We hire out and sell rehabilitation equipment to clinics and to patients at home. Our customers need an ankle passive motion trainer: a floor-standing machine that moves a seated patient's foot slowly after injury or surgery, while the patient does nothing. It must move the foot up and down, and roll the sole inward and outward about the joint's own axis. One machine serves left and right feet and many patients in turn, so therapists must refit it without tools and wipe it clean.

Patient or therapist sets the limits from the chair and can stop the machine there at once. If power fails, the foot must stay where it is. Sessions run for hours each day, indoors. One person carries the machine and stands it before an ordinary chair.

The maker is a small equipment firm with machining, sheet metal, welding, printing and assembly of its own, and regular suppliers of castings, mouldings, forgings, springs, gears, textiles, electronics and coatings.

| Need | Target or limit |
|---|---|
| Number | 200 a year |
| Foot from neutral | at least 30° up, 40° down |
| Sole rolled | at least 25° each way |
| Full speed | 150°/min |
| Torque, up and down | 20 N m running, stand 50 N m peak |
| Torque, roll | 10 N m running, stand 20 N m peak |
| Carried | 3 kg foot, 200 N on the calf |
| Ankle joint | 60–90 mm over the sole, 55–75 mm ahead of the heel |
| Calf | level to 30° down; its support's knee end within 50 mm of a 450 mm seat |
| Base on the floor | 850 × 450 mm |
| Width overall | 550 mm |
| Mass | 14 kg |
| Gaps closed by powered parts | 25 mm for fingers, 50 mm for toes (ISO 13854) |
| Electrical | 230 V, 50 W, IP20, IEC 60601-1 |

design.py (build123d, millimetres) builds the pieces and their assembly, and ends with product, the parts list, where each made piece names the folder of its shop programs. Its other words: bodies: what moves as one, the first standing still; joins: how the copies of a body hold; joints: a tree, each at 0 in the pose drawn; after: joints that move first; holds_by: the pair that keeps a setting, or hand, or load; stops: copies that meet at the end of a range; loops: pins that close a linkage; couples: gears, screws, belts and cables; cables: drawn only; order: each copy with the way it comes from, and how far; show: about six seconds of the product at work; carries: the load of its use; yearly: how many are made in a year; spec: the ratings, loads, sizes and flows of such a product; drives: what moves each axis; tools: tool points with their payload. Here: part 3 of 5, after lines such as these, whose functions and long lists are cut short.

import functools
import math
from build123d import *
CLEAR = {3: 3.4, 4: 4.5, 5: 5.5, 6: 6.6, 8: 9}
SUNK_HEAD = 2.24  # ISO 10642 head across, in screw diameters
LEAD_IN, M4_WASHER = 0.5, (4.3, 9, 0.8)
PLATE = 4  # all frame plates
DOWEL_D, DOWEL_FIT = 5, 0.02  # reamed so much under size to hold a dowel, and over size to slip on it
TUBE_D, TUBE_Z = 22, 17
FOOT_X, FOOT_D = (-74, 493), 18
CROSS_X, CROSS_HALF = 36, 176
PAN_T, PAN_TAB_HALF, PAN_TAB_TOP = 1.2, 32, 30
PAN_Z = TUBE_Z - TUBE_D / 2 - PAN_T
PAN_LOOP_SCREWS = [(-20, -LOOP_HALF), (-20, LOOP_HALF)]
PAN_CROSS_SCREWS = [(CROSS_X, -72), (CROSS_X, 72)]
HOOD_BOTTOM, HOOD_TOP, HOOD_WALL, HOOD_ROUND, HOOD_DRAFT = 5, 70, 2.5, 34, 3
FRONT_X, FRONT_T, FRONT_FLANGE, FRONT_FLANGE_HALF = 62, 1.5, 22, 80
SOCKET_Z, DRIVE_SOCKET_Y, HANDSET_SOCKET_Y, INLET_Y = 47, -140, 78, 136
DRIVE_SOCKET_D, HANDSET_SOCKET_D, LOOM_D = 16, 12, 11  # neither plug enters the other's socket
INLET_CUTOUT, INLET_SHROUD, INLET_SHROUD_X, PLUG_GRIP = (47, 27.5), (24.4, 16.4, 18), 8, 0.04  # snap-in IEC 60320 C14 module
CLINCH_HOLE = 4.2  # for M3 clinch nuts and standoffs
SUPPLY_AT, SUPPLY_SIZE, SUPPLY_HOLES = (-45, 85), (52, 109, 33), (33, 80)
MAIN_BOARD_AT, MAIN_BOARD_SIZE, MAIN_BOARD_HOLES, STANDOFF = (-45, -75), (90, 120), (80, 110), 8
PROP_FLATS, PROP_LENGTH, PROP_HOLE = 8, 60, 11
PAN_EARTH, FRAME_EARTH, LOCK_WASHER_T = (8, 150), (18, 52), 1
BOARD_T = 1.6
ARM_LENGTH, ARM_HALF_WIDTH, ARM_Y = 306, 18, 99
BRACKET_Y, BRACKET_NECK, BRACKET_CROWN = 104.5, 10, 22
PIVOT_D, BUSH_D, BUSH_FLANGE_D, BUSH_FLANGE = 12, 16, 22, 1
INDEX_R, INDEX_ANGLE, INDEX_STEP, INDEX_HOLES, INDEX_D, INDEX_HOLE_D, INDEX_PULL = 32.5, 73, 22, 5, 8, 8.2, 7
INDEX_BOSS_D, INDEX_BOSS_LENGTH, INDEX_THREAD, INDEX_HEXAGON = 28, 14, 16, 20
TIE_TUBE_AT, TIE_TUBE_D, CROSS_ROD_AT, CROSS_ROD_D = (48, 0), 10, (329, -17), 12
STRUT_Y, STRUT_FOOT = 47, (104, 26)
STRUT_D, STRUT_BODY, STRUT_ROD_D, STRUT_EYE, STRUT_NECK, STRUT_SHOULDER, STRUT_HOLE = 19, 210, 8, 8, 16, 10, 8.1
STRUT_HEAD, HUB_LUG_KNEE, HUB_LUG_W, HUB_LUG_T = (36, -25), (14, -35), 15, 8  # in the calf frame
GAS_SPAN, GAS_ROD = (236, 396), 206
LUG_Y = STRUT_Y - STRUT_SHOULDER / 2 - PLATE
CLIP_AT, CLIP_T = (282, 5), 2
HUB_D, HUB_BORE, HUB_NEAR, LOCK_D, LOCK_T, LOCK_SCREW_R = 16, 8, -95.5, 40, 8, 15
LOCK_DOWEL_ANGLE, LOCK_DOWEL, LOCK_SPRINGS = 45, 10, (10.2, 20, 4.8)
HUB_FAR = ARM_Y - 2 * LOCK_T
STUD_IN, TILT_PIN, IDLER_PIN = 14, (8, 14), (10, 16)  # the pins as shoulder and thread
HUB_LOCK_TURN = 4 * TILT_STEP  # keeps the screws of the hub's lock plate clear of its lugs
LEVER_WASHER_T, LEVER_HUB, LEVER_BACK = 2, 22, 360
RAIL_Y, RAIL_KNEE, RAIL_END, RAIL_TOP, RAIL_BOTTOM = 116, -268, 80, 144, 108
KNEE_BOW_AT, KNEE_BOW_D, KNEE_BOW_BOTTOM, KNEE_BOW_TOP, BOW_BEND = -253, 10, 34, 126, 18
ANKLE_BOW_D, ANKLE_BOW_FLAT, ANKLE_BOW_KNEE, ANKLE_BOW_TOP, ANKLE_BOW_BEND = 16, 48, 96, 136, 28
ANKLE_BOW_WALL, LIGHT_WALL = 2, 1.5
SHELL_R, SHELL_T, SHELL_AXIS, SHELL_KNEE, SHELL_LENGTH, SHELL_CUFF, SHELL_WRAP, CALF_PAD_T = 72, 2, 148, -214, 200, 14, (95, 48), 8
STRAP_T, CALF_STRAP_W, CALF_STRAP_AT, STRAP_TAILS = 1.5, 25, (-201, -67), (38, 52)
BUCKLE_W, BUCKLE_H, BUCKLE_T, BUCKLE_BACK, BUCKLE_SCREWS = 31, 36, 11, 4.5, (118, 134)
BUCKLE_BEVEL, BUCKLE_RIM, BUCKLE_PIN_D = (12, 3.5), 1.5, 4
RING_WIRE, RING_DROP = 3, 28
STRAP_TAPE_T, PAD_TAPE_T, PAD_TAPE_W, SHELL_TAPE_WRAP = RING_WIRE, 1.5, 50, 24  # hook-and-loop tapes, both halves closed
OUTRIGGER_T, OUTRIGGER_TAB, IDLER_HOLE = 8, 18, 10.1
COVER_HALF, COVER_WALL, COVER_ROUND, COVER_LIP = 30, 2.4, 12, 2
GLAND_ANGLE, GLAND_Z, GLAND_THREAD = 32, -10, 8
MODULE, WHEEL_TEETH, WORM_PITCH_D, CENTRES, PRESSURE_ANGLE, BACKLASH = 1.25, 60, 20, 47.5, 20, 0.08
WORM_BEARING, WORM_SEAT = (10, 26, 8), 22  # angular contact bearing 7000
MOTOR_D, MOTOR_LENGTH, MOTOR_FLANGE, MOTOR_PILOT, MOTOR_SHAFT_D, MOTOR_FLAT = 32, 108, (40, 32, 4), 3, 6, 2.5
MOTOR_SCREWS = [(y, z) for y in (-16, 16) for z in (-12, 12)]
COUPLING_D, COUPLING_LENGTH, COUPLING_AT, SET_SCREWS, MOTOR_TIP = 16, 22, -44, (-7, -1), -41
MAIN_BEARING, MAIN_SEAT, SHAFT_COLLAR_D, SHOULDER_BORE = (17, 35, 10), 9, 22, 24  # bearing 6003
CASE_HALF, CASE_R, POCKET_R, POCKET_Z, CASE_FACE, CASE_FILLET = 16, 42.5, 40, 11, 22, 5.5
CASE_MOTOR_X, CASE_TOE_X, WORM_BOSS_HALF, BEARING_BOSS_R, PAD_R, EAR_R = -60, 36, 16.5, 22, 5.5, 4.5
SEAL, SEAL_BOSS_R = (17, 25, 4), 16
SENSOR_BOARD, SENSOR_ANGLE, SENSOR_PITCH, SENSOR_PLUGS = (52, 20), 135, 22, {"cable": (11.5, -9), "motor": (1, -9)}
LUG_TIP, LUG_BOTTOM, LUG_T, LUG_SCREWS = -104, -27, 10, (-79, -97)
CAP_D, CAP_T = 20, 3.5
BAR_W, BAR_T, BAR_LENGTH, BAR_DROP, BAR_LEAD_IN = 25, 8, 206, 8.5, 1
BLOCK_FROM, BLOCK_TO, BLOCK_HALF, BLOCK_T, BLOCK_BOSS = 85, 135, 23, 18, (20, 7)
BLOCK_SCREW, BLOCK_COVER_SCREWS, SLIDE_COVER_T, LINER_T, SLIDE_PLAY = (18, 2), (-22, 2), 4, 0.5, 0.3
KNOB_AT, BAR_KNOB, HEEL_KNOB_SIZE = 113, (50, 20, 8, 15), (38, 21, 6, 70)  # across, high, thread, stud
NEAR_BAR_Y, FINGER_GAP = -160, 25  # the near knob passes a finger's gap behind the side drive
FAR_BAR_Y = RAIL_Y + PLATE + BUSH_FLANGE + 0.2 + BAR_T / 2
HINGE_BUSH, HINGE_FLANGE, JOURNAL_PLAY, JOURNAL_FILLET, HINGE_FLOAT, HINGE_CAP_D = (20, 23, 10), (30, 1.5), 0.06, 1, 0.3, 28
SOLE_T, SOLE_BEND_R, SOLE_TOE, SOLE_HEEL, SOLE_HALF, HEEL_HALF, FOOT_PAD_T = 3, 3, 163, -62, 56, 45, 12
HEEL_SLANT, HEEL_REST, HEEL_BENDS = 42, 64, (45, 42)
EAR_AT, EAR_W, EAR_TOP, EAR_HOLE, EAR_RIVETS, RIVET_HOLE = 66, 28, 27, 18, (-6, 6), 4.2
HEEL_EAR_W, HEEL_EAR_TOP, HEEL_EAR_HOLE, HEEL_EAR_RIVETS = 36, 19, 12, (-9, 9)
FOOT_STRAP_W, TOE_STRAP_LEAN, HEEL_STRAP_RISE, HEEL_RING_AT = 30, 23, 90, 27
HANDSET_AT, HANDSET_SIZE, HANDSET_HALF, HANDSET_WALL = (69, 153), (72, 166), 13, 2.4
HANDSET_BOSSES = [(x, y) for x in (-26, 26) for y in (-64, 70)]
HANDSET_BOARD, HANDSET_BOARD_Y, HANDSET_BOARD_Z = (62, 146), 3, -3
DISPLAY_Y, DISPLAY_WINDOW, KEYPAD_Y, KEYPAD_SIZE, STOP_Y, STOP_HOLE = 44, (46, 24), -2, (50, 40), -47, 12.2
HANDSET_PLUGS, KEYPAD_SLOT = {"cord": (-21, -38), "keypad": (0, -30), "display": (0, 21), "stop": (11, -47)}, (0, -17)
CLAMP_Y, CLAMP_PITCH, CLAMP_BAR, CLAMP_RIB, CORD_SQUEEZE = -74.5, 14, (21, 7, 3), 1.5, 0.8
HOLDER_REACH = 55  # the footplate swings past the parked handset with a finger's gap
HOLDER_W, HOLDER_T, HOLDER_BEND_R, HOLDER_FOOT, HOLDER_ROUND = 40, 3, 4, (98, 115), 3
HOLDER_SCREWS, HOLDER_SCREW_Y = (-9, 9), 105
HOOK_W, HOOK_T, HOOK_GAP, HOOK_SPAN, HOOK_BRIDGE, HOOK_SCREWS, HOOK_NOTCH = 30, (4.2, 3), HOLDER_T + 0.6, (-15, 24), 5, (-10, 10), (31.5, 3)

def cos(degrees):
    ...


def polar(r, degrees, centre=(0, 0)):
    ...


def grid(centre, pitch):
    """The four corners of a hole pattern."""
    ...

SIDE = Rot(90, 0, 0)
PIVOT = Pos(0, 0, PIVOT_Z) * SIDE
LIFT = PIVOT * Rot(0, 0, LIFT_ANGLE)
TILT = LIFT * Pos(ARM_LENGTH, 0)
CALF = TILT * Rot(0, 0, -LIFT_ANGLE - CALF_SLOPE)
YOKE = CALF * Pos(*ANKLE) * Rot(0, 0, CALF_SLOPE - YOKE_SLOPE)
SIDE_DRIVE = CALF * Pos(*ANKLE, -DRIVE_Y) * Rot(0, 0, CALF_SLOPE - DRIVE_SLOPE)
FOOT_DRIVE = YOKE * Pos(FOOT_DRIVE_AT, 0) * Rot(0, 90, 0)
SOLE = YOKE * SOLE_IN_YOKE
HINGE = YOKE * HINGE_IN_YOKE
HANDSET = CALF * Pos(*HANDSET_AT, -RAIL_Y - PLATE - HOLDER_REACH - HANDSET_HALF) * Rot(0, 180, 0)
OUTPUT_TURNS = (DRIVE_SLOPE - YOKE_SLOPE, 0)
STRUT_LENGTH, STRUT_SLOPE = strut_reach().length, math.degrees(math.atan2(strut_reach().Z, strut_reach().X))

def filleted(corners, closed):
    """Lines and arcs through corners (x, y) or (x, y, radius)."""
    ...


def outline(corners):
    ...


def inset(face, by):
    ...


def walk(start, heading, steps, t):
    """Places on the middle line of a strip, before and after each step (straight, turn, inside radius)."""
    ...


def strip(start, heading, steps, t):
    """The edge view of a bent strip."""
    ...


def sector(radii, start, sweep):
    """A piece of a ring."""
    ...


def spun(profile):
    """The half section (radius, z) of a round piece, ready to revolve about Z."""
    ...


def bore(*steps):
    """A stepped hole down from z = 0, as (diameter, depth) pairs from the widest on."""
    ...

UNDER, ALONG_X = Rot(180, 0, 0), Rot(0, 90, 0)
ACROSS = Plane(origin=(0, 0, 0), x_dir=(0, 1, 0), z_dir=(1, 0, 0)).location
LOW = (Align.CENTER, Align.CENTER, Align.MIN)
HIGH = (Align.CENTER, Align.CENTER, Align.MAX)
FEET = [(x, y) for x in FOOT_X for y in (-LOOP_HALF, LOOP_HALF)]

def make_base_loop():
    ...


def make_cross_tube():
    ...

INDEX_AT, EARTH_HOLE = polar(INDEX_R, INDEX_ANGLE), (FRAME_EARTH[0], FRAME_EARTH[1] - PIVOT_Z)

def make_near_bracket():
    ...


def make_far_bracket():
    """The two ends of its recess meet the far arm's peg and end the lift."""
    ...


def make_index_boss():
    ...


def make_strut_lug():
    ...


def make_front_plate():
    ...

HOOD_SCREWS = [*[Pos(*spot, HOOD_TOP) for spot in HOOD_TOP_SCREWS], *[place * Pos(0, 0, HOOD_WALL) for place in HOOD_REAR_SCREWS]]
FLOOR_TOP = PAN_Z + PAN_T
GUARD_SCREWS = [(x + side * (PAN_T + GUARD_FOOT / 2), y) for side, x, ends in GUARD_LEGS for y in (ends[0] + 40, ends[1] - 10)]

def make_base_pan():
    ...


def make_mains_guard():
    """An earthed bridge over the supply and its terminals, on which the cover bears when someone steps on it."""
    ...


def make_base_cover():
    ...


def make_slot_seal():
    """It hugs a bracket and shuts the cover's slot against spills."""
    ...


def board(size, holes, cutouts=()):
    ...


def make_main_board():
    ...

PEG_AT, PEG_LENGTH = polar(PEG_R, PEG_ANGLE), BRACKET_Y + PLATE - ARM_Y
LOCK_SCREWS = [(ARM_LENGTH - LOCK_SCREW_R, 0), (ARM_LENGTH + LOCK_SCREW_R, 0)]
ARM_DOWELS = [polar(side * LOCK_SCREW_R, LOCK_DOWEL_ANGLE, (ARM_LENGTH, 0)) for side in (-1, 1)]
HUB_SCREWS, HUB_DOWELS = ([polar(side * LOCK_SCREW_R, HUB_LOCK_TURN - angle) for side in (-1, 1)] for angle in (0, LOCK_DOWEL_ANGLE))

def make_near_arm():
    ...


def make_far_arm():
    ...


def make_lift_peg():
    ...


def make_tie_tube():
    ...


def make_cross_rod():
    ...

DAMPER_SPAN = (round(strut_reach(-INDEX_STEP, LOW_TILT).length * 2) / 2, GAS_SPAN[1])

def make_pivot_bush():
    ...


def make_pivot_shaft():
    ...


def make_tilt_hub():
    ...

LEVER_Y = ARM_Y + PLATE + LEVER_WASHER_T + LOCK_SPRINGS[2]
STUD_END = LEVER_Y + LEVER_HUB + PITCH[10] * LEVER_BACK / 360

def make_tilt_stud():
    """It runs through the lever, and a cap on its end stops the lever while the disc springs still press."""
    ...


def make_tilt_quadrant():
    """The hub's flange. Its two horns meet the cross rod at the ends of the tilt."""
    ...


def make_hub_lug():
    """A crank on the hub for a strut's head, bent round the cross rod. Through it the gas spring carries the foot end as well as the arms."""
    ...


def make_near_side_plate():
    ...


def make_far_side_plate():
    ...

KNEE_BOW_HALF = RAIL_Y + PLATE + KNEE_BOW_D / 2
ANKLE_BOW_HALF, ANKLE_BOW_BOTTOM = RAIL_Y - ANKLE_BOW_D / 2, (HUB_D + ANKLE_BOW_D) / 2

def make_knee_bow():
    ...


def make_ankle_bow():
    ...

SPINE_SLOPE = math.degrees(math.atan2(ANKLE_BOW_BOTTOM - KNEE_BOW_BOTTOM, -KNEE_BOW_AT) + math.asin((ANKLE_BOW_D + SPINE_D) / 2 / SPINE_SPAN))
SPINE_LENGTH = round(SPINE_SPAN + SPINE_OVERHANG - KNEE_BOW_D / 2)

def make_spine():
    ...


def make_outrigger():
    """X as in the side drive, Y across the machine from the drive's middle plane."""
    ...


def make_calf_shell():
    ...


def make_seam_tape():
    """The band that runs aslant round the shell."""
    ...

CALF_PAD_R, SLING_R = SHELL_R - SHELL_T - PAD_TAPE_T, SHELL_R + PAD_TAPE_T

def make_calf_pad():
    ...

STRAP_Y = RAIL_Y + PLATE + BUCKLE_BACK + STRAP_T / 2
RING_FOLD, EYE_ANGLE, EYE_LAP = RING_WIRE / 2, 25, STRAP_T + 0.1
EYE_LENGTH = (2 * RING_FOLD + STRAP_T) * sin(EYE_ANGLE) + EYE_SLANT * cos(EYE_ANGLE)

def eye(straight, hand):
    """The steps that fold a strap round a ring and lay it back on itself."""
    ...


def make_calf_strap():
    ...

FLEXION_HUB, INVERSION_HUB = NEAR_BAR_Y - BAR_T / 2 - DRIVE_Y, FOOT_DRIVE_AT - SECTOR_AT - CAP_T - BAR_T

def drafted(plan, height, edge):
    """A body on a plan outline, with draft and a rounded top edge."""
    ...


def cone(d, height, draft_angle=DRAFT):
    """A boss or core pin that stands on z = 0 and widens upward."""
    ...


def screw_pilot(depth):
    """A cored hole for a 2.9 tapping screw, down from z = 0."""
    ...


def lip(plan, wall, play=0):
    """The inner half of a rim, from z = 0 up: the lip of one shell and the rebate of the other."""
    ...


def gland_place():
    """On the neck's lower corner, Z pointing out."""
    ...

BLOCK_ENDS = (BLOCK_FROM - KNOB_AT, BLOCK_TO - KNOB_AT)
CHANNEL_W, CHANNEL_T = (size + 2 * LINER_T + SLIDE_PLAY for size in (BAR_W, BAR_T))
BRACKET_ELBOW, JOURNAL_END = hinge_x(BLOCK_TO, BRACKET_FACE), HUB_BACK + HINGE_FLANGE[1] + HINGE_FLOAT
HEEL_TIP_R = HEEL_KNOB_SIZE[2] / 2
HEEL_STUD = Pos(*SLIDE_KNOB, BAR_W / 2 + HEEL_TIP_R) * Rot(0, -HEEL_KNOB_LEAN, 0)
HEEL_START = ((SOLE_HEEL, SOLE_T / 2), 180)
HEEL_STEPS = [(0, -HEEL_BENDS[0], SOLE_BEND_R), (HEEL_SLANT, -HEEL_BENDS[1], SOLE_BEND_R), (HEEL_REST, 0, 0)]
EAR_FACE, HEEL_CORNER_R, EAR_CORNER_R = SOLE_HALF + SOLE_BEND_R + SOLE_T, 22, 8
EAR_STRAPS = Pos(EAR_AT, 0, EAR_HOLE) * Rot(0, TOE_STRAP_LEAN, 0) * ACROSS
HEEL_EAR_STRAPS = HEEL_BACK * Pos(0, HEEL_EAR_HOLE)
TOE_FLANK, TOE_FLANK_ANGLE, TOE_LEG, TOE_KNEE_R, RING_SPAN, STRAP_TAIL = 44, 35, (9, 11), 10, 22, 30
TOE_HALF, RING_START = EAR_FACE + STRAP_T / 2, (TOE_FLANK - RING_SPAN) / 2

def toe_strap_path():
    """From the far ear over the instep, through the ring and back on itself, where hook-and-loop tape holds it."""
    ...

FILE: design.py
def ring_tab_path():
    """Round its ring and back down to the rivets, stitched to itself."""
    steps = [(sum(TOE_LEG), -TOE_FLANK_ANGLE, TOE_KNEE_R), *eye(RING_START, 1), (RING_START - EYE_LENGTH, TOE_FLANK_ANGLE, TOE_KNEE_R + EYE_LAP), (TOE_LEG[1] - 5, 0, 0)]
    return (-TOE_HALF, -TOE_LEG[0]), 90, steps, STRAP_T


def ear_strap(path, rivets):
    with BuildPart() as strap:
        extrude(strip(*path), amount=FOOT_STRAP_W / 2, both=True)
        with Locations(*[(0, 0, z) for z in rivets]):
            Cylinder(RIVET_HOLE / 2, 3 * EAR_FACE, rotation=(0, 90, 0), mode=Mode.SUBTRACT)
    return strap.part


def make_toe_strap():
    return ear_strap(toe_strap_path(), EAR_RIVETS)


def make_ring_tab():
    return ear_strap(ring_tab_path(), EAR_RIVETS)


HEEL_STRAP_X, HEEL_STRAP_END = HEEL_HALF + SOLE_BEND_R - STRAP_T / 2, HEEL_EAR_HOLE - SOLE_T - SOLE_BEND_R


def heel_strap_path():
    """From inside the far ear over the ankle, through the ring and back on itself, where hook-and-loop tape holds it."""
    arch, fall = HEEL_STRAP_X - STRAP_T / 2, HEEL_STRAP_RISE - HEEL_RING_AT - RING_SPAN
    steps = [(HEEL_STRAP_END + HEEL_STRAP_RISE, -180, arch), (fall, 180, RING_FOLD), (fall, 90, arch + STRAP_T + STRAP_TAPE_T), (0, 0, 0)]
    return (-HEEL_STRAP_X, -HEEL_STRAP_END), 90, steps, STRAP_T


def heel_tab_path():
    """Round its ring and back down to the near ear, stitched to itself."""
    return (HEEL_STRAP_X, -HEEL_STRAP_END), 90, [*eye(HEEL_STRAP_END + HEEL_RING_AT, -1), (HEEL_RING_AT - EYE_LENGTH - HEEL_EAR_TOP + HEEL_EAR_HOLE - 0.5, 0, 0)], STRAP_T


def make_heel_strap():
    return ear_strap(heel_strap_path(), HEEL_EAR_RIVETS)


def make_heel_tab():
    return ear_strap(heel_tab_path(), HEEL_EAR_RIVETS)


# ---- Handset
CORD_D, GROMMET_D, HANDSET_ROUND = 4, 7, 4
HOOK_SEAT = RAIL_TOP - HOOK_NOTCH[1] - HANDSET_AT[1]
HOOK_SCREW_Y = HOOK_SEAT + 15
HANDSET_SCREW_SEAT = HANDSET_BOARD_Z - 2
CLAMP_SCREWS, CLAMP_JAW = [(side * CLAMP_PITCH / 2, CLAMP_Y) for side in (-1, 1)], (CORD_D - CORD_SQUEEZE) / 2


def handset_plan():
    w, h = HANDSET_SIZE[0] / 2, HANDSET_SIZE[1] / 2
    return outline([(-w, -h, 12), (w, -h, 12), (w, h, 7), (-w, h, 7)])


def handset_room():
    return drafted(inset(handset_plan(), HANDSET_WALL), HANDSET_HALF - HANDSET_WALL, HANDSET_ROUND - HANDSET_WALL)


def grommet_notch():
    return Solid.make_cylinder(GROMMET_D / 2, 8, Plane((0, -HANDSET_SIZE[1] / 2 - 2, 0), z_dir=(0, 1, 0)))


def handset_front_outside():
    with BuildPart() as body:
        add(drafted(handset_plan(), HANDSET_HALF, HANDSET_ROUND))
        with BuildSketch(Plane.XY.offset(HANDSET_HALF)), Locations((0, KEYPAD_Y)):
            RectangleRounded(KEYPAD_SIZE[0] + 0.6, KEYPAD_SIZE[1] + 0.6, 3.3)
        extrude(amount=-0.5, mode=Mode.SUBTRACT)
    return body.part


def make_handset_front():
    seat, ceiling = HANDSET_BOARD_Z + BOARD_T, HANDSET_HALF - HANDSET_WALL
    with BuildPart() as shell:
        add(handset_front_outside())
        add(handset_room(), mode=Mode.SUBTRACT)
        add(lip(handset_plan(), HANDSET_WALL, 0.2), mode=Mode.SUBTRACT)
        with BuildSketch(Plane.XY.offset(ceiling)), Locations((0, CLAMP_Y)):  # the rib that the cord is clamped on
            Rectangle(CLAMP_PITCH, CLAMP_RIB)
        extrude(amount=CLAMP_JAW - ceiling, taper=1)
        for spots, z in ((HANDSET_BOSSES, seat), (CLAMP_SCREWS, -CLAMP_JAW)):
            with Locations(*[(*spot, z) for spot in spots]):
                add(cone(5.8, ceiling - z, 1))
            with Locations(*[Pos(*spot, z) * UNDER for spot in spots]):
                add(screw_pilot(ceiling - z), mode=Mode.SUBTRACT)
        with BuildSketch(Plane.XY.offset(HANDSET_HALF)):
            with Locations((0, DISPLAY_Y)):
                RectangleRounded(*DISPLAY_WINDOW, 2)
            with Locations(KEYPAD_SLOT):  # for the keypad's flat tail
                SlotOverall(16, 3)
            with Locations((0, STOP_Y)):
                Circle(STOP_HOLE / 2)
        extrude(amount=-HANDSET_WALL, mode=Mode.SUBTRACT)
        add(grommet_notch(), mode=Mode.SUBTRACT)
    return shell.part


def handset_back_outside():
    with BuildPart() as body:
        add(drafted(handset_plan(), HANDSET_HALF, HANDSET_ROUND))
        with Locations(*[(*spot, -HANDSET_SCREW_SEAT) for spot in HANDSET_BOSSES]):
            add(cone(6, HANDSET_HALF), mode=Mode.SUBTRACT)
    return body.part


def make_handset_back():
    """Z points out of the back."""
    boss = 1 - HANDSET_BOARD_Z
    with BuildPart() as room:
        add(handset_room())
        with Locations(*[(*spot, -HANDSET_BOARD_Z) for spot in HANDSET_BOSSES]):
            add(cone(9, HANDSET_HALF), mode=Mode.SUBTRACT)
        with Locations(*[(x, HOOK_SCREW_Y, boss) for x in HOOK_SCREWS]):
            add(cone(5.8, HANDSET_HALF, 1), mode=Mode.SUBTRACT)
    with BuildPart() as shell:
        add(handset_back_outside())
        add(room.part, mode=Mode.SUBTRACT)
        add(Pos(0, 0, -COVER_LIP) * lip(handset_plan(), HANDSET_WALL))
        with Locations(*[(*spot, -HANDSET_SCREW_SEAT) for spot in HANDSET_BOSSES]):
            add(bore((3.2, 2)), mode=Mode.SUBTRACT)
        with Locations(*[(x, HOOK_SCREW_Y, HANDSET_HALF) for x in HOOK_SCREWS]):
            add(screw_pilot(HANDSET_HALF - boss), mode=Mode.SUBTRACT)
        add(grommet_notch(), mode=Mode.SUBTRACT)
        with Locations((0, -HANDSET_SIZE[1] / 2, 0)):
            Box(GROMMET_D, 8, 2 * COVER_LIP, align=HIGH, mode=Mode.SUBTRACT)
    return shell.part


def make_handset_board():
    return board(HANDSET_BOARD, [(x, y - HANDSET_BOARD_Y) for x, y in HANDSET_BOSSES], [((0, STOP_Y - HANDSET_BOARD_Y), 16)])


HOOK_HEIGHT = HOOK_GAP + HOOK_T[1]


def hook_plan():
    return outline([(side * HOOK_W / 2, HOOK_SEAT + y, 4) for side, y in ((-1, HOOK_SPAN[0]), (1, HOOK_SPAN[0]), (1, HOOK_SPAN[1]), (-1, HOOK_SPAN[1]))])


def make_handset_hook():
    """Z points out of the handset's back."""
    with BuildPart() as hook:
        extrude(hook_plan(), amount=HOOK_HEIGHT)
        with Locations((0, HOOK_SEAT)):
            Box(HOOK_W, -HOOK_SPAN[0], HOOK_GAP, align=(Align.CENTER, Align.MAX, Align.MIN), mode=Mode.SUBTRACT)
        with Locations((0, HOOK_SEAT + HOOK_BRIDGE, HOOK_T[0])):
            Box(HOOK_W, HOOK_SPAN[1], HOOK_HEIGHT, align=(Align.CENTER, Align.MIN, Align.MIN), mode=Mode.SUBTRACT)
        with Locations(*[(x, HOOK_SCREW_Y) for x in HOOK_SCREWS]):
            Hole(3.2 / 2)
    return hook.part


HOLDER_STEPS = [(HOLDER_FOOT[1] - HOLDER_FOOT[0], -90, HOLDER_BEND_R), (HOLDER_REACH - 2 * (HOLDER_BEND_R + HOLDER_T), 90, HOLDER_BEND_R), (RAIL_TOP - HOLDER_FOOT[1] - 2 * HOLDER_BEND_R - HOLDER_T, 0, 0)]
HOLDER_PATH = ((HOLDER_T / 2, HOLDER_FOOT[0]), 90, HOLDER_STEPS, HOLDER_T)


def make_handset_holder():
    """X points out from the far side plate. The hook fits over this lip, but not over the thicker side plates."""
    with BuildPart() as holder:
        extrude(strip(*HOLDER_PATH), amount=HOLDER_W / 2, both=True)
        corners = holder.edges().filter_by(Axis.X).group_by(Axis.Y)
        fillet(corners[0] + corners[-1], HOLDER_ROUND)
        with Locations((HOLDER_REACH, RAIL_TOP)):  # keeps the handset from sliding down the edge
            Box(3 * HOLDER_T, 2 * HOOK_NOTCH[1], HOOK_NOTCH[0], mode=Mode.SUBTRACT)
        with Locations(*[Pos(HOLDER_T, HOLDER_SCREW_Y, z) * ALONG_X for z in HOLDER_SCREWS]):
            Hole(CLEAR[4] / 2)
    return holder.part


# ---- Bought parts
def round_part(profile):
    with BuildPart() as part:
        revolve(spun(profile), Axis.Z)
    return part.part


def make_ring(inside, outside, height):
    return round_part([(inside / 2, 0), (outside / 2, 0), (outside / 2, height), (inside / 2, height)])


def headed(head, d, length, socket, depth, start=0):
    """A screw from its head's half section; the shank points to -Z."""
    tip = 0.1 * d
    with BuildPart() as screw:
        revolve(spun([*head, (d / 2, start), (d / 2, tip - length), (d / 2 - tip, -length), (0, -length)]), Axis.Z)
        with BuildSketch(Plane.XY.offset(head[0][1])):
            RegularPolygon(socket / 2, 6, major_radius=False)
        extrude(amount=-depth, mode=Mode.SUBTRACT)
    return screw.part


def make_cap_screw(d, length):
    r, socket = {3: (2.75, 2.5), 4: (3.5, 3), 5: (4.25, 4), 6: (5, 5)}[d]
    return headed([(0, d), (r - 0.1 * d, d), (r, 0.9 * d), (r, 0)], d, length, socket, 0.55 * d)


def make_button_screw(d, length):
    r, high, socket = {3: (2.85, 1.65, 2), 4: (3.8, 2.2, 2.5), 5: (4.75, 2.75, 3), 6: (5.25, 3.3, 4)}[d]
    return headed([(0, high), (0.55 * r, high, 0.5 * r), (r, 0.25 * high), (r, 0)], d, length, socket, 0.6 * high)


def make_sunk_screw(d, length):
    r = SUNK_HEAD * d / 2
    return headed([(0, 0), (r, 0)], d, length, {3: 2, 4: 2.5, 5: 3}[d], 0.4 * d, d / 2 - r)


def make_tapping_screw(d, length):
    r, high = 0.95 * d, 0.8 * d
    with BuildPart() as screw:
        revolve(spun([(0, high), (0.7 * r, high, 0.4 * r), (r, 0.45 * high), (r, 0), (d / 2, 0), (d / 2, 0.8 * d - length), (0.1 * d, -length), (0, -length)]), Axis.Z)
        with Locations((0, 0, high)), PolarLocations(0, 2, angular_range=180):
            Box(d, 0.2 * d, high, mode=Mode.SUBTRACT)
    return screw.part


def make_shoulder_screw(shoulder, span, d, thread, head, high):
    """The head bears on z = 0."""
    return headed([(0, high), (head / 2 - 0.5, high), (head / 2, high - 0.5), (head / 2, 0), (shoulder / 2 - 0.02, 0), (shoulder / 2 - 0.02, -span)], d, span + thread, {6: 4, 10: 6}[d], 0.7 * high, -span)


def make_hex_bolt(d, length):
    with BuildPart() as bolt:
        extrude(Face(Wire.make_polygon([polar(6.5 / cos(30), 60 * k) for k in range(6)])), amount=5.3)
        revolve(spun([(0, 5.3), (6.5, 5.3), (7.6, 4.5), (7.6, 0), (0, 0)]), Axis.Z, mode=Mode.INTERSECT)
        Cylinder(d / 2, length, align=HIGH)
    return bolt.part


def make_nut(d, flats, high, collar=0):
    with BuildPart() as nut:
        with BuildSketch():
            RegularPolygon(flats / 2, 6, major_radius=False)
        extrude(amount=high)
        if collar:
            Cylinder(0.45 * flats, high + collar, align=LOW)
        Hole(d / 2)
    return nut.part


def make_set_screw(d, length):
    return headed([(0, 0)], d, length, d / 2, 0.4 * length)


def make_rivet(d, grip):
    r, high = 0.9 * d, 0.6 * d
    return round_part([(0, high), (0.75 * r, high, 0.7 * high), (r, 0), (d / 2, 0), (d / 2, -grip), (r, -grip), (0.75 * r, -grip - high, 0.7 * high), (0, -grip - high)])


def make_dowel(d, length):
    return round_part([(0, 0), (0.4 * d, 0), (d / 2, 0.1 * d), (d / 2, length - 0.1 * d), (0.4 * d, length), (0, length)])


def make_clinch_nut():
    return round_part([(1.5, -0.9), (CLINCH_HOLE / 2, -0.9), (CLINCH_HOLE / 2, 0), (3.15, 0), (3.15, 1.5), (1.5, 1.5)])


def make_cover_prop():
    """It stands under the middle of the cover's near half."""
    with BuildPart() as prop:
        with BuildSketch():
            RegularPolygon(PROP_FLATS / 2, 6, major_radius=False)
        extrude(amount=PROP_LENGTH)
        with Locations(UNDER):
            add(bore((4, 10)), mode=Mode.SUBTRACT)
    return prop.part


def make_liner(channel):
    """Glide tape in a slide block: folded into its channel, or flat on its cover."""
    with BuildPart() as liner:
        with Locations((sum(BLOCK_ENDS) / 2, 0)):
            Box(BLOCK_TO - BLOCK_FROM, CHANNEL_W, CHANNEL_T)
            with Locations((0, 0, -LINER_T if channel else LINER_T)):
                Box(BLOCK_TO - BLOCK_FROM, CHANNEL_W - (2 * LINER_T if channel else 0), CHANNEL_T, mode=Mode.SUBTRACT)
        if channel:
            Hole(CLEAR[BAR_KNOB[2]] / 2)
        else:
            Box(BLOCK_TO, CHANNEL_W - 2 * LINER_T - 0.4, CHANNEL_T, mode=Mode.INTERSECT)
    return liner.part


def make_strap_tape(path):
    """Between a foot strap and its tail."""
    (straight, turn, radius), end = path[2][-2:]
    start = walk(*path)[-2][0] * Pos(2 * RING_WIRE, math.copysign((STRAP_T + STRAP_TAPE_T) / 2, turn))
    with BuildPart() as tape:
        extrude(start * strip((0, 0), 0, [(straight - 2 * RING_WIRE, turn, radius - STRAP_TAPE_T), end], STRAP_TAPE_T), amount=FOOT_STRAP_W / 2, both=True)
    return tape.part


def make_pad_tape():
    with BuildPart() as tape:
        Box(PAD_TAPE_W, PAD_TAPE_W, PAD_TAPE_T, align=LOW)
    return tape.part


def make_curved_tape(radius, width):
    """In or under the calf shell; radius is its inside."""
    with BuildPart() as tape:
        extrude(sector((radius, radius + PAD_TAPE_T), -90 - SHELL_TAPE_WRAP, 2 * SHELL_TAPE_WRAP), amount=width / 2, both=True)
    return tape.part


def make_bearing_rings(size):
    """The grooved inner ring, and the outer ring with its seals and row of balls."""
    inside, outside, width = size
    row, ball, shoulder = (inside + outside) / 4, 0.14 * (outside - inside), inside + 0.32 * (outside - inside)
    with BuildPart() as inner:
        add(make_ring(inside, shoulder, width))
        with Locations((0, 0, width / 2)):
            Torus(row, ball + 0.04, mode=Mode.SUBTRACT)
    with BuildPart() as outer:
        add(make_ring(shoulder + 0.5, outside, width))
        with Locations((0, 0, width / 2)):
            Torus(row, ball)
    return inner.part, outer.part


def make_hinge_bush():
    """Its flange stands on z = 0, the body runs down from it."""
    inside, outside, flange = HINGE_BUSH[0] / 2, HINGE_BUSH[1] / 2, HINGE_FLANGE[0] / 2
    return round_part([(inside, -HINGE_BUSH[2]), (outside - LEAD_IN, -HINGE_BUSH[2]), (outside, LEAD_IN - HINGE_BUSH[2]), (outside, 0), (flange, 0), (flange, HINGE_FLANGE[1]), (inside, HINGE_FLANGE[1], 2)])


def make_shaft_seal():
    inside, outside, high = SEAL[0] / 2, SEAL[1] / 2, SEAL[2]
    return round_part([(outside, 0), (outside, high), (outside - 1.2, high), (outside - 1.2, 1.2), (inside + 1.6, 1.2), (inside + 1, 3), (inside - 0.15, 2.6), (inside + 0.8, 0)])


def make_tube_plug(d, wall):
    """Its head lies on z = 0; the ribs of its shank grip the tube."""
    rib = d / 2 - wall + 0.02
    return round_part([(0, 1.5), (d / 2, 1.5, 1.2), (d / 2, 0), (rib, 0), (rib, -4), (rib - 0.5, -5), (0, -5)])


def make_saddle_foot():
    with BuildPart() as foot:
        revolve(spun([(3.9, 0), (FOOT_D / 2 - 1, 0), (FOOT_D / 2, 9), (1.9, 9), (1.9, 3.5), (3.9, 3.5)]), Axis.Z)
        with Locations((0, 0, TUBE_Z)):
            Cylinder(TUBE_D / 2, 2 * FOOT_D, rotation=(0, 90, 0), mode=Mode.SUBTRACT)
    return foot.part


def make_gearmotor():
    """Z points from the flange back along the motor."""
    r = MOTOR_D / 2
    with BuildPart() as motor:
        revolve(spun([(MOTOR_SHAFT_D / 2 + 0.05, -MOTOR_PILOT), (WORM_BEARING[1] / 2 - 0.02, -MOTOR_PILOT), (WORM_BEARING[1] / 2 - 0.02, 0), (r, 0), (r, 42), (r - 1, 42), (r - 1, MOTOR_LENGTH - 12), (r - 3, MOTOR_LENGTH - 12),
                      (r - 3, MOTOR_LENGTH), (0, MOTOR_LENGTH), (0, 10), (MOTOR_SHAFT_D / 2 + 0.05, 10)]), Axis.Z)
        with BuildSketch():
            RectangleRounded(*MOTOR_FLANGE[:2], 2)
            Circle(r - 2, mode=Mode.SUBTRACT)
            with Locations(*MOTOR_SCREWS):
                Circle(CLEAR[3] / 2, mode=Mode.SUBTRACT)
        extrude(amount=MOTOR_FLANGE[2])
    return motor.part


def make_gearmotor_shaft():
    """In the worm's frame."""
    with BuildPart() as shaft:
        with Locations((0, 0, MOTOR_TIP)):
            Cylinder(MOTOR_SHAFT_D / 2, MOTOR_TIP - CASE_MOTOR_X + 9.9, align=HIGH)
        with Locations((MOTOR_FLAT, 0, MOTOR_TIP)):
            Box(MOTOR_SHAFT_D, MOTOR_SHAFT_D, 13, align=(Align.MIN, Align.CENTER, Align.MAX), mode=Mode.SUBTRACT)
    return shaft.part


def make_gland():
    with BuildPart() as gland:
        revolve(spun([(2.6, -6.5), (GLAND_THREAD / 2, -6.5), (GLAND_THREAD / 2, 0), (5, 0), (5, 8.5), (3.5, 11), (2.6, 11)]), Axis.Z)
        with BuildSketch(Plane.XY, Plane.XY.offset(4)):
            RegularPolygon(5.5, 6, major_radius=False)
            Circle(4.5, mode=Mode.SUBTRACT)
        extrude(amount=3)
    return gland.part


def strut_eye(toward):
    with BuildPart() as eye:
        with BuildSketch():
            Circle(STRUT_NECK / 2)
            Rectangle(STRUT_NECK, 10, align=(Align.MIN if toward > 0 else Align.MAX, Align.CENTER))
            Circle(STRUT_HOLE / 2, mode=Mode.SUBTRACT)
        extrude(amount=STRUT_EYE / 2, both=True)
    return eye.part


def make_strut_cylinder(spans):
    """For the gas spring or the damper, from its shortest to its longest."""
    short, long = (span - GAS_ROD for span in spans)
    r, rod = STRUT_D / 2, STRUT_ROD_D / 2 + 0.05
    with BuildPart() as cylinder:
        add(strut_eye(1))
        revolve(outline([(STRUT_NECK, 0), (STRUT_NECK, r, 3), (STRUT_BODY, r, 2), (STRUT_BODY, rod), (long + 8, rod), (long + 8, 7), (short, 7), (short, 0)]), Axis.X)
    return cylinder.part


def make_strut_rod():
    with BuildPart() as rod:
        add(strut_eye(-1))
        revolve(outline([(-STRUT_NECK, 0), (-STRUT_NECK, STRUT_ROD_D / 2), (8 - GAS_ROD, STRUT_ROD_D / 2), (8 - GAS_ROD, 6.95), (-GAS_ROD, 6.95), (-GAS_ROD, 0)]), Axis.X)
    return rod.part


def make_plunger_body():
    r, top = INDEX_THREAD / 2, INDEX_BOSS_LENGTH
    with BuildPart() as body:
        revolve(spun([(4, 0.5), (r, 0.5), (r, top + 9), (r - 1, top + 10), (4, top + 10), (4, 8 + INDEX_PULL), (5.5, 8 + INDEX_PULL), (5.5, 5), (4, 5)]), Axis.Z)
        with BuildSketch(Plane.XY.offset(top)):
            RegularPolygon(INDEX_HEXAGON / 2, 6, major_radius=False)
            Circle(r - 1, mode=Mode.SUBTRACT)
        extrude(amount=7)
    return body.part


def make_plunger_pin():
    tip, top, r = ARM_Y - BRACKET_Y - PLATE, INDEX_BOSS_LENGTH + 10, INDEX_D / 2 - 0.05
    with BuildPart() as pin:
        revolve(spun([(0, tip), (r - 0.6, tip), (r, tip + 0.6), (r, 5), (5.4, 5), (5.4, 8), (r, 8), (r, top + 0.2), (6.5, top + 0.2), (6.5, top + 12, 2), (0, top + 12)]), Axis.Z)
        with Locations(Pos(0, 0, top + 6) * Rot(0, -90, 0)):
            Cylinder(2.5, 32, align=LOW)
    return pin.part


def make_lock_plate():
    """One of a pair of serrated plates: its back lies on z = 0."""
    with BuildPart() as plate:  # without its 60 radial teeth
        Cylinder(LOCK_D / 2, LOCK_T, align=LOW)
        Hole(PIVOT_D / 2 + 0.1)
        with Locations(*[Pos(side * LOCK_SCREW_R, 0) * UNDER for side in (-1, 1)]):
            add(bore((5, LOCK_T - 1)), mode=Mode.SUBTRACT)
        with Locations(*[Pos(*polar(side * LOCK_SCREW_R, LOCK_DOWEL_ANGLE)) * UNDER for side in (-1, 1)]):
            add(bore((DOWEL_D + DOWEL_FIT, LOCK_T - 1)), mode=Mode.SUBTRACT)
    return plate.part


def make_clamp_lever():
    with BuildPart() as lever:
        revolve(spun([(5, 0), (9, 0), (9, 6), (11, 6), (11, LEVER_HUB, 1), (5, LEVER_HUB)]), Axis.Z)
        extrude(Plane.XZ * outline([(8, LEVER_HUB - 10), (65, LEVER_HUB + 7, 3), (65, LEVER_HUB + 15, 3), (8, LEVER_HUB - 2)]), amount=6, both=True)
    return lever.part


def make_cross_knob(across, high, d, stud, ball=False):
    """The stud's tip lies on z = 0."""
    r, hub, top = across / 2, stud + 0.45 * high, stud + high
    with BuildPart() as knob:
        with BuildSketch(Plane.XY.offset(hub)):
            add(outline([corner for k in range(4) for corner in ((*polar(1.2 * r, 90 * k), 0.28 * r), (*polar(0.7 * r, 90 * k + 45), 0.7 * r))]))
        extrude(amount=top - hub)
        fillet(knob.edges().group_by(Axis.Z)[-1], 0.06 * across)
        tip = [(d / 2, 0, d / 2)] if ball else [(0.4 * d, 0), (d / 2, 0.1 * d)]
        revolve(spun([(0, 0), *tip, (d / 2, stud), (0.17 * across, stud), (0.2 * across, hub), (0, hub)]), Axis.Z)
    return knob.part


def make_buckle():
    """Its back lies on z = 0, the webbing runs along Y."""
    with BuildPart() as buckle:
        with BuildSketch():
            RectangleRounded(BUCKLE_W, BUCKLE_H, 2)
        extrude(amount=BUCKLE_T)
        chamfer(buckle.edges().group_by(Axis.Z)[-1], 1)
        with Locations((0, 0, BUCKLE_BACK + STRAP_T / 2)):
            Box(CALF_STRAP_W + 0.6, BUCKLE_H, STRAP_T - 0.2, mode=Mode.SUBTRACT)
        with Locations((0, BUCKLE_H / 2, 0)):  # the saddle that rests on the side plate
            Cylinder(BUCKLE_BACK, BUCKLE_W - 4, arc_size=180, rotation=(0, 90, 0), align=(Align.CENTER, Align.MIN, Align.CENTER))
        foot, middle = -BUCKLE_H / 2, (BUCKLE_BACK + STRAP_T + BUCKLE_T) / 2
        thumb_bevel = outline([(foot, BUCKLE_T - BUCKLE_BEVEL[1]), (foot + BUCKLE_BEVEL[0], BUCKLE_T), (foot, BUCKLE_T)])
        extrude(Plane.YZ * thumb_bevel, amount=BUCKLE_W, both=True, mode=Mode.SUBTRACT)
        with Locations((0, BUCKLE_H / 2, middle)):  # the rimmed slot over the cam
            Box(BUCKLE_W - 4 * BUCKLE_RIM, 4 * BUCKLE_RIM, BUCKLE_T - BUCKLE_BACK - STRAP_T - 2 * BUCKLE_RIM, mode=Mode.SUBTRACT)
        with Locations((0, foot + BUCKLE_BEVEL[0], middle)):  # the ends of the cam's pin
            Cylinder(BUCKLE_PIN_D / 2, BUCKLE_W + 2, rotation=(0, 90, 0))
        with Locations(*[Pos(0, h - (RAIL_TOP + RAIL_BOTTOM) / 2) * UNDER for h in BUCKLE_SCREWS]):
            add(bore((3, BUCKLE_BACK + 0.2)), mode=Mode.SUBTRACT)
    return buckle.part


def wire_loop(corners):
    path = filleted(corners, True)
    with BuildPart() as ring:
        sweep(Face(Wire.make_circle(RING_WIRE / 2, Plane(path @ 0, z_dir=path % 0))), path)
    return ring.part


def make_d_ring():
    half = (CALF_STRAP_W + RING_WIRE) / 2
    return wire_loop([(-half, 0, 1.7), (half, 0, 1.7), (half + 3, -RING_DROP, 14), (-half - 3, -RING_DROP, 14)])


def make_strap_ring():
    half = (FOOT_STRAP_W + RING_WIRE) / 2
    return wire_loop([(x, y, 1.7) for x, y in ((0, -half), (RING_SPAN, -half), (RING_SPAN, half), (0, half))])


def make_cable_clip():
    """A P-clip whose eye lies along X, below its screw."""
    with BuildPart() as clip:
        with BuildSketch(Plane.YZ):
            with Locations((-14, 7.2)):
                Circle(7.2)
            with Locations((-14, 0)):
                Rectangle(19, CLIP_T, align=(Align.MIN, Align.MIN))
            with Locations((-14, 7.2)):
                Circle(6.1, mode=Mode.SUBTRACT)
        extrude(amount=5, both=True)
        Cylinder(CLEAR[4] / 2, 6, mode=Mode.SUBTRACT)
    return clip.part


TERMINAL_MOUTH = Pos(0, -13, 1.8) * Rot(90, 0, 0)


def make_supply():
    with BuildPart() as supply:
        Box(*SUPPLY_SIZE, align=LOW)
        with Locations(*[(0, side * SUPPLY_SIZE[1] / 2, SUPPLY_SIZE[2]) for side in (-1, 1)]):  # steps with the screw terminals
            Box(SUPPLY_SIZE[0], 22, 30, mode=Mode.SUBTRACT)
        with Locations(*[Pos(*spot) * UNDER for spot in grid((0, 0), SUPPLY_HOLES)]):
            add(bore((3, 6)), mode=Mode.SUBTRACT)
    return supply.part


def make_ring_terminal():
    with BuildPart() as terminal:
        add(make_ring(4.3, 9, 0.8))
        with Locations((0, -3.5, 0)):
            Box(3, 4, 0.8, align=(Align.CENTER, Align.MAX, Align.MIN))
        with Locations(TERMINAL_MOUTH):
            Cylinder(1.8, 7, align=HIGH)
    return terminal.part

def make_inlet():
    """The flange lies on z = 0, X across."""
    w, h = INLET_CUTOUT
    with BuildPart() as inlet:
        Box(w + 4, h + 3, 2, align=LOW)
        Box(w - 0.2, h - 0.2, 28, align=HIGH)
        for side in (-1, 1):  # snap barbs
            extrude(Plane.XZ * outline([(side * (w / 2 - 1), -FRONT_T - 0.05), (side * (w / 2 + 0.5), -FRONT_T - 0.05), (side * (w / 2 - 1), -9)]), amount=4, both=True)
        with Locations((INLET_SHROUD_X, 0, 2)):
            Box(*INLET_SHROUD, align=HIGH, mode=Mode.SUBTRACT)
        with Locations((-15, 0, 2)):  # rocker
            Box(10, 18, 3, align=LOW)
    return inlet.part


def make_mains_plug():
    with BuildPart() as plug:
        Box(INLET_SHROUD[0] + PLUG_GRIP, INLET_SHROUD[1] + PLUG_GRIP, INLET_SHROUD[2], align=HIGH)
        with BuildSketch():
            RectangleRounded(26, 19, 4)
        with BuildSketch(Plane.XY.offset(24)):
            RectangleRounded(14, 12, 4)
        loft()
        Cylinder(5, 36, align=LOW)
        with Locations((0, 0, 36)):
            add(bore((7, 16)), mode=Mode.SUBTRACT)
    return plug.part


def make_socket(d):
    """A circular socket with a thread of diameter d, its flange on z = 0."""
    r = d / 2
    return round_part([(0, -14), (r - 2, -14), (r - 2, -8), (r, -8), (r, 0), (r + 1.5, 0), (r + 1.5, 2), (r - 0.5, 2), (r - 0.5, 7), (r - 2, 7), (r - 2, 0), (0, 0)])


def make_plug(d, cord):
    """Its rear end clamps the cord."""
    r, rear = d / 2, cord / 2 + 2
    return round_part([(0, 0), (r - 2, 0), (r - 2, 7), (r - 0.5, 7), (r - 0.5, 2.5), (r + 1, 2.5), (r + 1, 11), (r - 0.5, 11), (r - 0.5, 22), (rear + 0.8, 22), (rear + 0.8, 33), (rear, 35), (cord / 2, 35), (cord / 2, 23), (0, 23)])


def make_display():
    with BuildPart() as display:
        Box(DISPLAY_WINDOW[0] + 8, DISPLAY_WINDOW[1] + 8, 4, align=HIGH)
    return display.part


def make_keypad():
    with BuildPart() as keypad:
        with BuildSketch():
            RectangleRounded(*KEYPAD_SIZE, 3)
        extrude(amount=0.6)
        with GridLocations(22, 17, 2, 2):
            Cylinder(6, 1.2, align=LOW)
    return keypad.part


def make_stop_button():
    return round_part([(0, -19), (5, -19), (5, -8), (6, -8), (6, 0), (8, 0), (8, 2), (5, 2), (5, 5), (10, 5), (10, 10, 4), (0, 10)])


def make_grommet():
    r, wall = GROMMET_D / 2, HANDSET_WALL
    return round_part([(CORD_D / 2, -wall - 2.1), (r + 1.5, -wall - 2.1), (r + 1.5, -wall - 0.1), (r, -wall - 0.1), (r, 0), (r + 1.5, 0), (r - 0.5, 16), (CORD_D / 2, 16)])


def make_cord_clamp():
    with BuildPart() as bar:
        with BuildSketch():
            SlotOverall(*CLAMP_BAR[:2])
            with GridLocations(CLAMP_PITCH, 0, 2, 1):
                Circle(3.2 / 2, mode=Mode.SUBTRACT)
        extrude(amount=CLAMP_BAR[2])
    return bar.part


# ---- Places
NEAR, FAR = 1, -1
SIDES = (NEAR, FAR)


def outward(frame, side, spot, y):
    """On the near or far side of a frame, y from its middle, with Z pointing away from it."""
    return frame * Pos(*spot, side * y) * Rot(90 - 90 * side, 0, 0)


def plate_at(frame, side, y, t=PLATE):
    """For a plate whose inner face lies y from the middle."""
    return frame * Pos(0, 0, y if side == NEAR else -y - t)


def on_front(y):
    return Pos(FRONT_X + FRONT_T, y, SOCKET_Z) * ACROSS


STRUTS = [SIDE * Pos(*STRUT_FOOT, side * STRUT_Y) * Rot(0, 0, STRUT_SLOPE) for side in SIDES]
GAS, DAMPER = STRUTS
STRUT_ENDS = [(frame, side, spot) for frame, spot in ((SIDE, STRUT_FOOT), (CALF, STRUT_HEAD)) for side in SIDES]
PLUNGERS = [outward(PIVOT, side, INDEX_AT, BRACKET_Y + PLATE) for side in SIDES]
LEVER_WASHER = outward(TILT, FAR, (0, 0), ARM_Y + PLATE)
LEVER = outward(TILT, FAR, (0, 0), LEVER_Y) * Rot(0, 0, 180)
LOCK_DOWELS = [*[CALF * Pos(*spot, PLATE - HUB_FAR) * UNDER for spot in HUB_DOWELS], *[LIFT * Pos(*spot, -ARM_Y - PLATE) for spot in ARM_DOWELS]]
CLIP = outward(LIFT, NEAR, CLIP_AT, ARM_Y + PLATE)
D_RINGS = [CALF * Pos(s, tail, side * (STRAP_Y - STRAP_T / 2 - RING_FOLD)) for s in CALF_STRAP_AT for side, tail in zip(SIDES, STRAP_TAILS)]
KNEE_BOW, ANKLE_BOW = CALF * Pos(KNEE_BOW_AT, 0) * ACROSS, CALF * ACROSS
SPINE = CALF * Pos(KNEE_BOW_AT, KNEE_BOW_BOTTOM) * Rot(0, 0, SPINE_SLOPE) * Pos(KNEE_BOW_D / 2, 0) * ALONG_X
DRIVES = (SIDE_DRIVE, FOOT_DRIVE)
OUTPUTS = [drive * Rot(0, 0, turn) for drive, turn in zip(DRIVES, OUTPUT_TURNS)]
WORMS = [drive * Pos(0, CENTRES) * ALONG_X * Rot(0, 0, WHEEL_TEETH * turn - 90) for drive, turn in zip(DRIVES, OUTPUT_TURNS)]
CAPS = [*[output * Pos(0, 0, -hub - BAR_T - CAP_T) * UNDER for output, hub in zip(OUTPUTS, (FLEXION_HUB, INVERSION_HUB))], outward(CALF, FAR, (0, 0), STUD_END + CAP_T)]
GLANDS = [drive * gland_place() for drive in DRIVES]
SENSORS = [drive * Pos(0, 0, CASE_FACE + BOARD_T) * Rot(0, 0, SENSOR_ANGLE) * UNDER for drive in DRIVES]
BLOCKS = [YOKE * Pos(KNOB_AT, -BAR_DROP, -NEAR_BAR_Y), YOKE * Pos(KNOB_AT, -BAR_DROP, -FAR_BAR_Y) * UNDER]
BLOCK_COVERS = [block * Pos(0, 0, -CHANNEL_T / 2) * UNDER for block in BLOCKS]
BAR_KNOBS = [block * Pos(0, 0, BAR_T / 2) for block in BLOCKS]
HINGE_CAP = HINGE * Pos(0, 0, JOURNAL_END + CAP_T)
HEEL_KNOB = YOKE * HEEL_STUD * Pos(0, 0, -HEEL_TIP_R)
TOE_STRAP, HEEL_STRAP = SOLE * EAR_STRAPS, SOLE * HEEL_EAR_STRAPS
STRAP_FIXINGS = [*[TOE_STRAP * Pos(0, 0, z) * Rot(0, side * 90, 0) * Pos(0, 0, EAR_FACE + STRAP_T) for side in SIDES for z in EAR_RIVETS],
                 *[HEEL_STRAP * Pos(0, 0, z) * Rot(0, side * 90, 0) * Pos(0, 0, HEEL_STRAP_X - STRAP_T / 2) * UNDER for side in SIDES for z in HEEL_EAR_RIVETS]]
PAD_TAPES = [*[SOLE * Pos(x, 0, SOLE_T) for x in (0, SOLE_TOE - PAD_TAPE_W)], SOLE * SIDE * walk(*HEEL_START, HEEL_STEPS, SOLE_T)[2][0] * Pos(HEEL_REST - PAD_TAPE_W / 2 - 3, -SOLE_T / 2) * SIDE]
SHELL = CALF * Pos(SHELL_KNEE, SHELL_AXIS) * ALONG_X
HANDSET_BACK = HANDSET * Rot(0, 180, 0)
GROMMET = HANDSET * Pos(0, -HANDSET_SIZE[1] / 2) * Rot(90, 0, 0)
MAIN_BOARD = Pos(*MAIN_BOARD_AT, PAN_Z + STANDOFF)
SUPPLY = Pos(*SUPPLY_AT, FLOOR_TOP)
EARTHS = [Pos(*PAN_EARTH, FLOOR_TOP), outward(PIVOT, FAR, EARTH_HOLE, BRACKET_Y + PLATE) * Rot(0, 0, -90)]
EARTH_TERMINALS = [place * Pos(0, 0, LOCK_WASHER_T) for place in EARTHS]
STRAP_RINGS = [TOE_STRAP * walk(*ring_tab_path())[1][1] * Pos(0, STRAP_T / 2 + RING_FOLD) * Rot(90, 0, 0), HEEL_STRAP * Pos(HEEL_STRAP_X + STRAP_T / 2 + RING_FOLD, HEEL_RING_AT) * ACROSS]
MAINS_PLUG = on_front(INLET_Y) * Pos(INLET_SHROUD_X, 0, 2)

if __name__ == "__main__":
    worm_race, worm_ring = make_bearing_rings(WORM_BEARING)
    main_race, main_ring = make_bearing_rings(MAIN_BEARING)

    def copies(piece, places):
        return [place * piece for place in places]

    assembly = Compound(children=[
        Pos(0, 0, TUBE_Z) * make_base_loop(),  # Base loop-1
        Pos(CROSS_X, 0, TUBE_Z) * make_cross_tube(),  # Cross tube-1
        plate_at(PIVOT, NEAR, BRACKET_Y) * make_near_bracket(),  # Near bracket-1
        plate_at(PIVOT, FAR, BRACKET_Y) * make_far_bracket(),  # Far bracket-1
        *copies(make_index_boss(), PLUNGERS),  # Index boss
        *copies(make_strut_lug(), [plate_at(SIDE, side, LUG_Y) for side in SIDES]),  # Strut lug
        Pos(FRONT_X, 0, 0) * make_front_plate(),  # Front plate-1
        Pos(0, 0, PAN_Z) * make_base_pan(),  # Base pan-1
        Pos(0, 0, HOOD_BOTTOM) * make_base_cover(),  # Base cover-1
        *copies(make_saddle_foot(), [Pos(*spot) for spot in FEET]),  # Foot
        *copies(make_tapping_screw(3.5, 9.5), [Pos(*spot, 3.5) * UNDER for spot in FEET]),  # Foot screw
        *copies(make_tapping_screw(3.5, 9.5), [Pos(*spot, PAN_Z) * UNDER for spot in PAN_LOOP_SCREWS + PAN_CROSS_SCREWS]),  # Pan screw
        *copies(make_slot_seal(), [Pos(0, side * (BRACKET_Y + PLATE / 2), HOOD_TOP) for side in (-1, 1)]),  # Slot seal
        *copies(make_clinch_nut(), [*[place * Pos(0, 0, -HOOD_WALL - t) * UNDER for place, t in zip(HOOD_SCREWS, (FRONT_T, FRONT_T, PAN_T, PAN_T))], *[Pos(*spot, FLOOR_TOP + PAN_T) for spot in GUARD_SCREWS]]),  # Clinch nut
        *copies(make_sunk_screw(3, 6), HOOD_SCREWS),  # Base cover screw
        SUPPLY * make_supply(),  # Power supply-1
        *copies(make_button_screw(3, 6), [Pos(*spot, PAN_Z) * UNDER for spot in grid(SUPPLY_AT, SUPPLY_HOLES) + GUARD_SCREWS]),  # Supply screw
        make_mains_guard(),  # Mains guard-1
        Pos(*MAIN_BOARD_AT, FLOOR_TOP) * make_cover_prop(),  # Cover prop-1
        Pos(*MAIN_BOARD_AT, PAN_Z) * UNDER * make_button_screw(4, 8),  # Prop screw-1
        *copies(make_ring(3, CLINCH_HOLE, STANDOFF), [Pos(*spot, PAN_Z) for spot in grid(MAIN_BOARD_AT, MAIN_BOARD_HOLES)]),  # Standoff
        MAIN_BOARD * make_main_board(),  # Main board-1
        *copies(make_button_screw(3, 6), [MAIN_BOARD * Pos(*spot, BOARD_T) for spot in grid((0, 0), MAIN_BOARD_HOLES)]),  # Main board screw
        Pos(*PAN_EARTH, PAN_Z) * round_part([(0, 0), (2, 0), (2, 9.5), (1.5, 10), (0, 10)]),  # Earth stud-1
        *copies(make_ring(4.3, 8, LOCK_WASHER_T), EARTHS),  # Earth washer
        *copies(make_ring_terminal(), EARTH_TERMINALS),  # Earth terminal
        EARTH_TERMINALS[0] * Pos(0, 0, 0.8) * make_nut(4, 7, 3.2),  # Earth nut-1
        EARTH_TERMINALS[1] * Pos(0, 0, 0.8) * make_button_screw(4, 6),  # Earth screw-1
        on_front(INLET_Y) * make_inlet(),  # Mains inlet-1
        MAINS_PLUG * make_mains_plug(),  # Mains plug-1
        on_front(DRIVE_SOCKET_Y) * make_socket(DRIVE_SOCKET_D),  # Socket-1
        on_front(DRIVE_SOCKET_Y) * Pos(0, 0, -FRONT_T) * UNDER * make_nut(DRIVE_SOCKET_D, 19, 3),  # Socket nut-1
        on_front(DRIVE_SOCKET_Y) * make_plug(DRIVE_SOCKET_D, LOOM_D),  # Plug-1
        on_front(HANDSET_SOCKET_Y) * make_socket(HANDSET_SOCKET_D),  # Handset socket-1
        on_front(HANDSET_SOCKET_Y) * Pos(0, 0, -FRONT_T) * UNDER * make_nut(HANDSET_SOCKET_D, 15, 3),  # Handset socket nut-1
        on_front(HANDSET_SOCKET_Y) * make_plug(HANDSET_SOCKET_D, CORD_D),  # Handset plug-1
        PIVOT * make_pivot_shaft(),  # Pivot shaft-1
        *copies(make_hex_bolt(8, 16), [outward(PIVOT, side, (0, 0), BRACKET_Y + PLATE) for side in SIDES]),  # Pivot bolt
        *copies(make_plunger_body(), PLUNGERS),  # Plunger body
        *copies(make_plunger_pin(), PLUNGERS),  # Plunger pin
        plate_at(LIFT, NEAR, ARM_Y) * make_near_arm(),  # Near arm-1
        plate_at(LIFT, FAR, ARM_Y) * make_far_arm(),  # Far arm-1
        LIFT * Pos(*TIE_TUBE_AT) * make_tie_tube(),  # Tie tube-1
        LIFT * Pos(*CROSS_ROD_AT) * make_cross_rod(),  # Cross rod-1
        outward(LIFT, FAR, PEG_AT, ARM_Y) * make_lift_peg(),  # Lift peg-1
        *copies(make_pivot_bush(), [outward(PIVOT, side, (0, 0), ARM_Y + PLATE) for side in SIDES]),  # Pivot bush
        GAS * make_strut_cylinder(GAS_SPAN),  # Gas cylinder-1
        GAS * Pos(STRUT_LENGTH, 0) * make_strut_rod(),  # Gas rod-1
        DAMPER * make_strut_cylinder(DAMPER_SPAN),  # Damper cylinder-1
        DAMPER * Pos(STRUT_LENGTH, 0) * make_strut_rod(),  # Damper rod-1
        *copies(make_shoulder_screw(8, STRUT_SHOULDER, 6, 11, 13, 5.5), [outward(*end, STRUT_Y + STRUT_SHOULDER / 2) for end in STRUT_ENDS]),  # Strut screw
        *copies(make_nut(6, 10, 5.2, 1.8), [outward(*end, LUG_Y) * UNDER for end in STRUT_ENDS[:2]]),  # Strut nut
        CLIP * make_cable_clip(),  # Cable clip-1
        CLIP * Pos(0, 0, CLIP_T) * make_ring(*M4_WASHER),  # Clip washer-1
        CLIP * Pos(0, 0, CLIP_T + M4_WASHER[2]) * make_button_screw(4, 8),  # Clip screw-1
        CALF * make_tilt_hub(),  # Tilt hub-1
        CALF * Pos(0, 0, -HUB_FAR) * make_tilt_quadrant(),  # Tilt quadrant-1
        *copies(make_hub_lug(), [plate_at(CALF, side, LUG_Y + PLATE - HUB_LUG_T, HUB_LUG_T) for side in SIDES]),  # Hub lug
        outward(CALF, FAR, (0, 0), HUB_FAR) * make_tilt_stud(),  # Tilt stud-1
        outward(CALF * Rot(0, 0, HUB_LOCK_TURN), FAR, (0, 0), HUB_FAR) * make_lock_plate(),  # Hub lock plate-1
        TILT * Pos(0, 0, -ARM_Y) * make_lock_plate(),  # Arm lock plate-1
        *copies(make_button_screw(5, 10), [*[CALF * Pos(*spot, PLATE - HUB_FAR) for spot in HUB_SCREWS], *[outward(LIFT, FAR, spot, ARM_Y + PLATE) for spot in LOCK_SCREWS]]),  # Lock screw
        *copies(make_dowel(DOWEL_D, LOCK_DOWEL), LOCK_DOWELS),  # Lock dowel
        outward(CALF, NEAR, (0, 0), TILT_PIN[0] - HUB_NEAR) * make_shoulder_screw(PIVOT_D, TILT_PIN[0], 10, TILT_PIN[1], 20, 4),  # Tilt pin-1
        LEVER_WASHER * make_ring(10.5, 20, LEVER_WASHER_T),  # Lever washer-1
        LEVER_WASHER * Pos(0, 0, LEVER_WASHER_T) * make_ring(*LOCK_SPRINGS),  # Lever springs-1
        LEVER * make_clamp_lever(),  # Tilt lever-1
        plate_at(CALF, NEAR, RAIL_Y) * make_near_side_plate(),  # Near side plate-1
        plate_at(CALF, FAR, RAIL_Y) * make_far_side_plate(),  # Far side plate-1
        KNEE_BOW * make_knee_bow(),  # Knee bow-1
        ANKLE_BOW * make_ankle_bow(),  # Ankle bow-1
        SPINE * make_spine(),  # Spine-1
        *copies(make_tube_plug(KNEE_BOW_D, LIGHT_WALL), [*[KNEE_BOW * Pos(KNEE_BOW_TOP, side * KNEE_BOW_HALF) * ALONG_X for side in SIDES], SPINE * Pos(0, 0, SPINE_LENGTH)]),  # Small tube plug
        *copies(make_tube_plug(ANKLE_BOW_D, ANKLE_BOW_WALL), [ANKLE_BOW * Pos(ANKLE_BOW_TOP, side * ANKLE_BOW_HALF) * ALONG_X for side in SIDES]),  # Large tube plug
        SIDE_DRIVE * Pos(0, LUG_BOTTOM - OUTRIGGER_T) * Rot(-90, 0, 0) * make_outrigger(),  # Outrigger-1
        SHELL * make_calf_shell(),  # Calf shell-1
        SHELL * make_seam_tape(),  # Seam tape-1
        SHELL * make_calf_pad(),  # Calf pad-1
        *copies(make_curved_tape(CALF_PAD_R, PAD_TAPE_W), [SHELL * Pos(0, 0, z) for z in (PAD_TAPE_W, SHELL_LENGTH - PAD_TAPE_W)]),  # Calf pad tape
        *copies(make_curved_tape(SHELL_R, CALF_STRAP_W), [SHELL * Pos(0, 0, s - SHELL_KNEE) for s in CALF_STRAP_AT]),  # Shell tape
        *copies(make_calf_strap(), [CALF * Pos(s, 0) * ALONG_X for s in CALF_STRAP_AT]),  # Calf strap
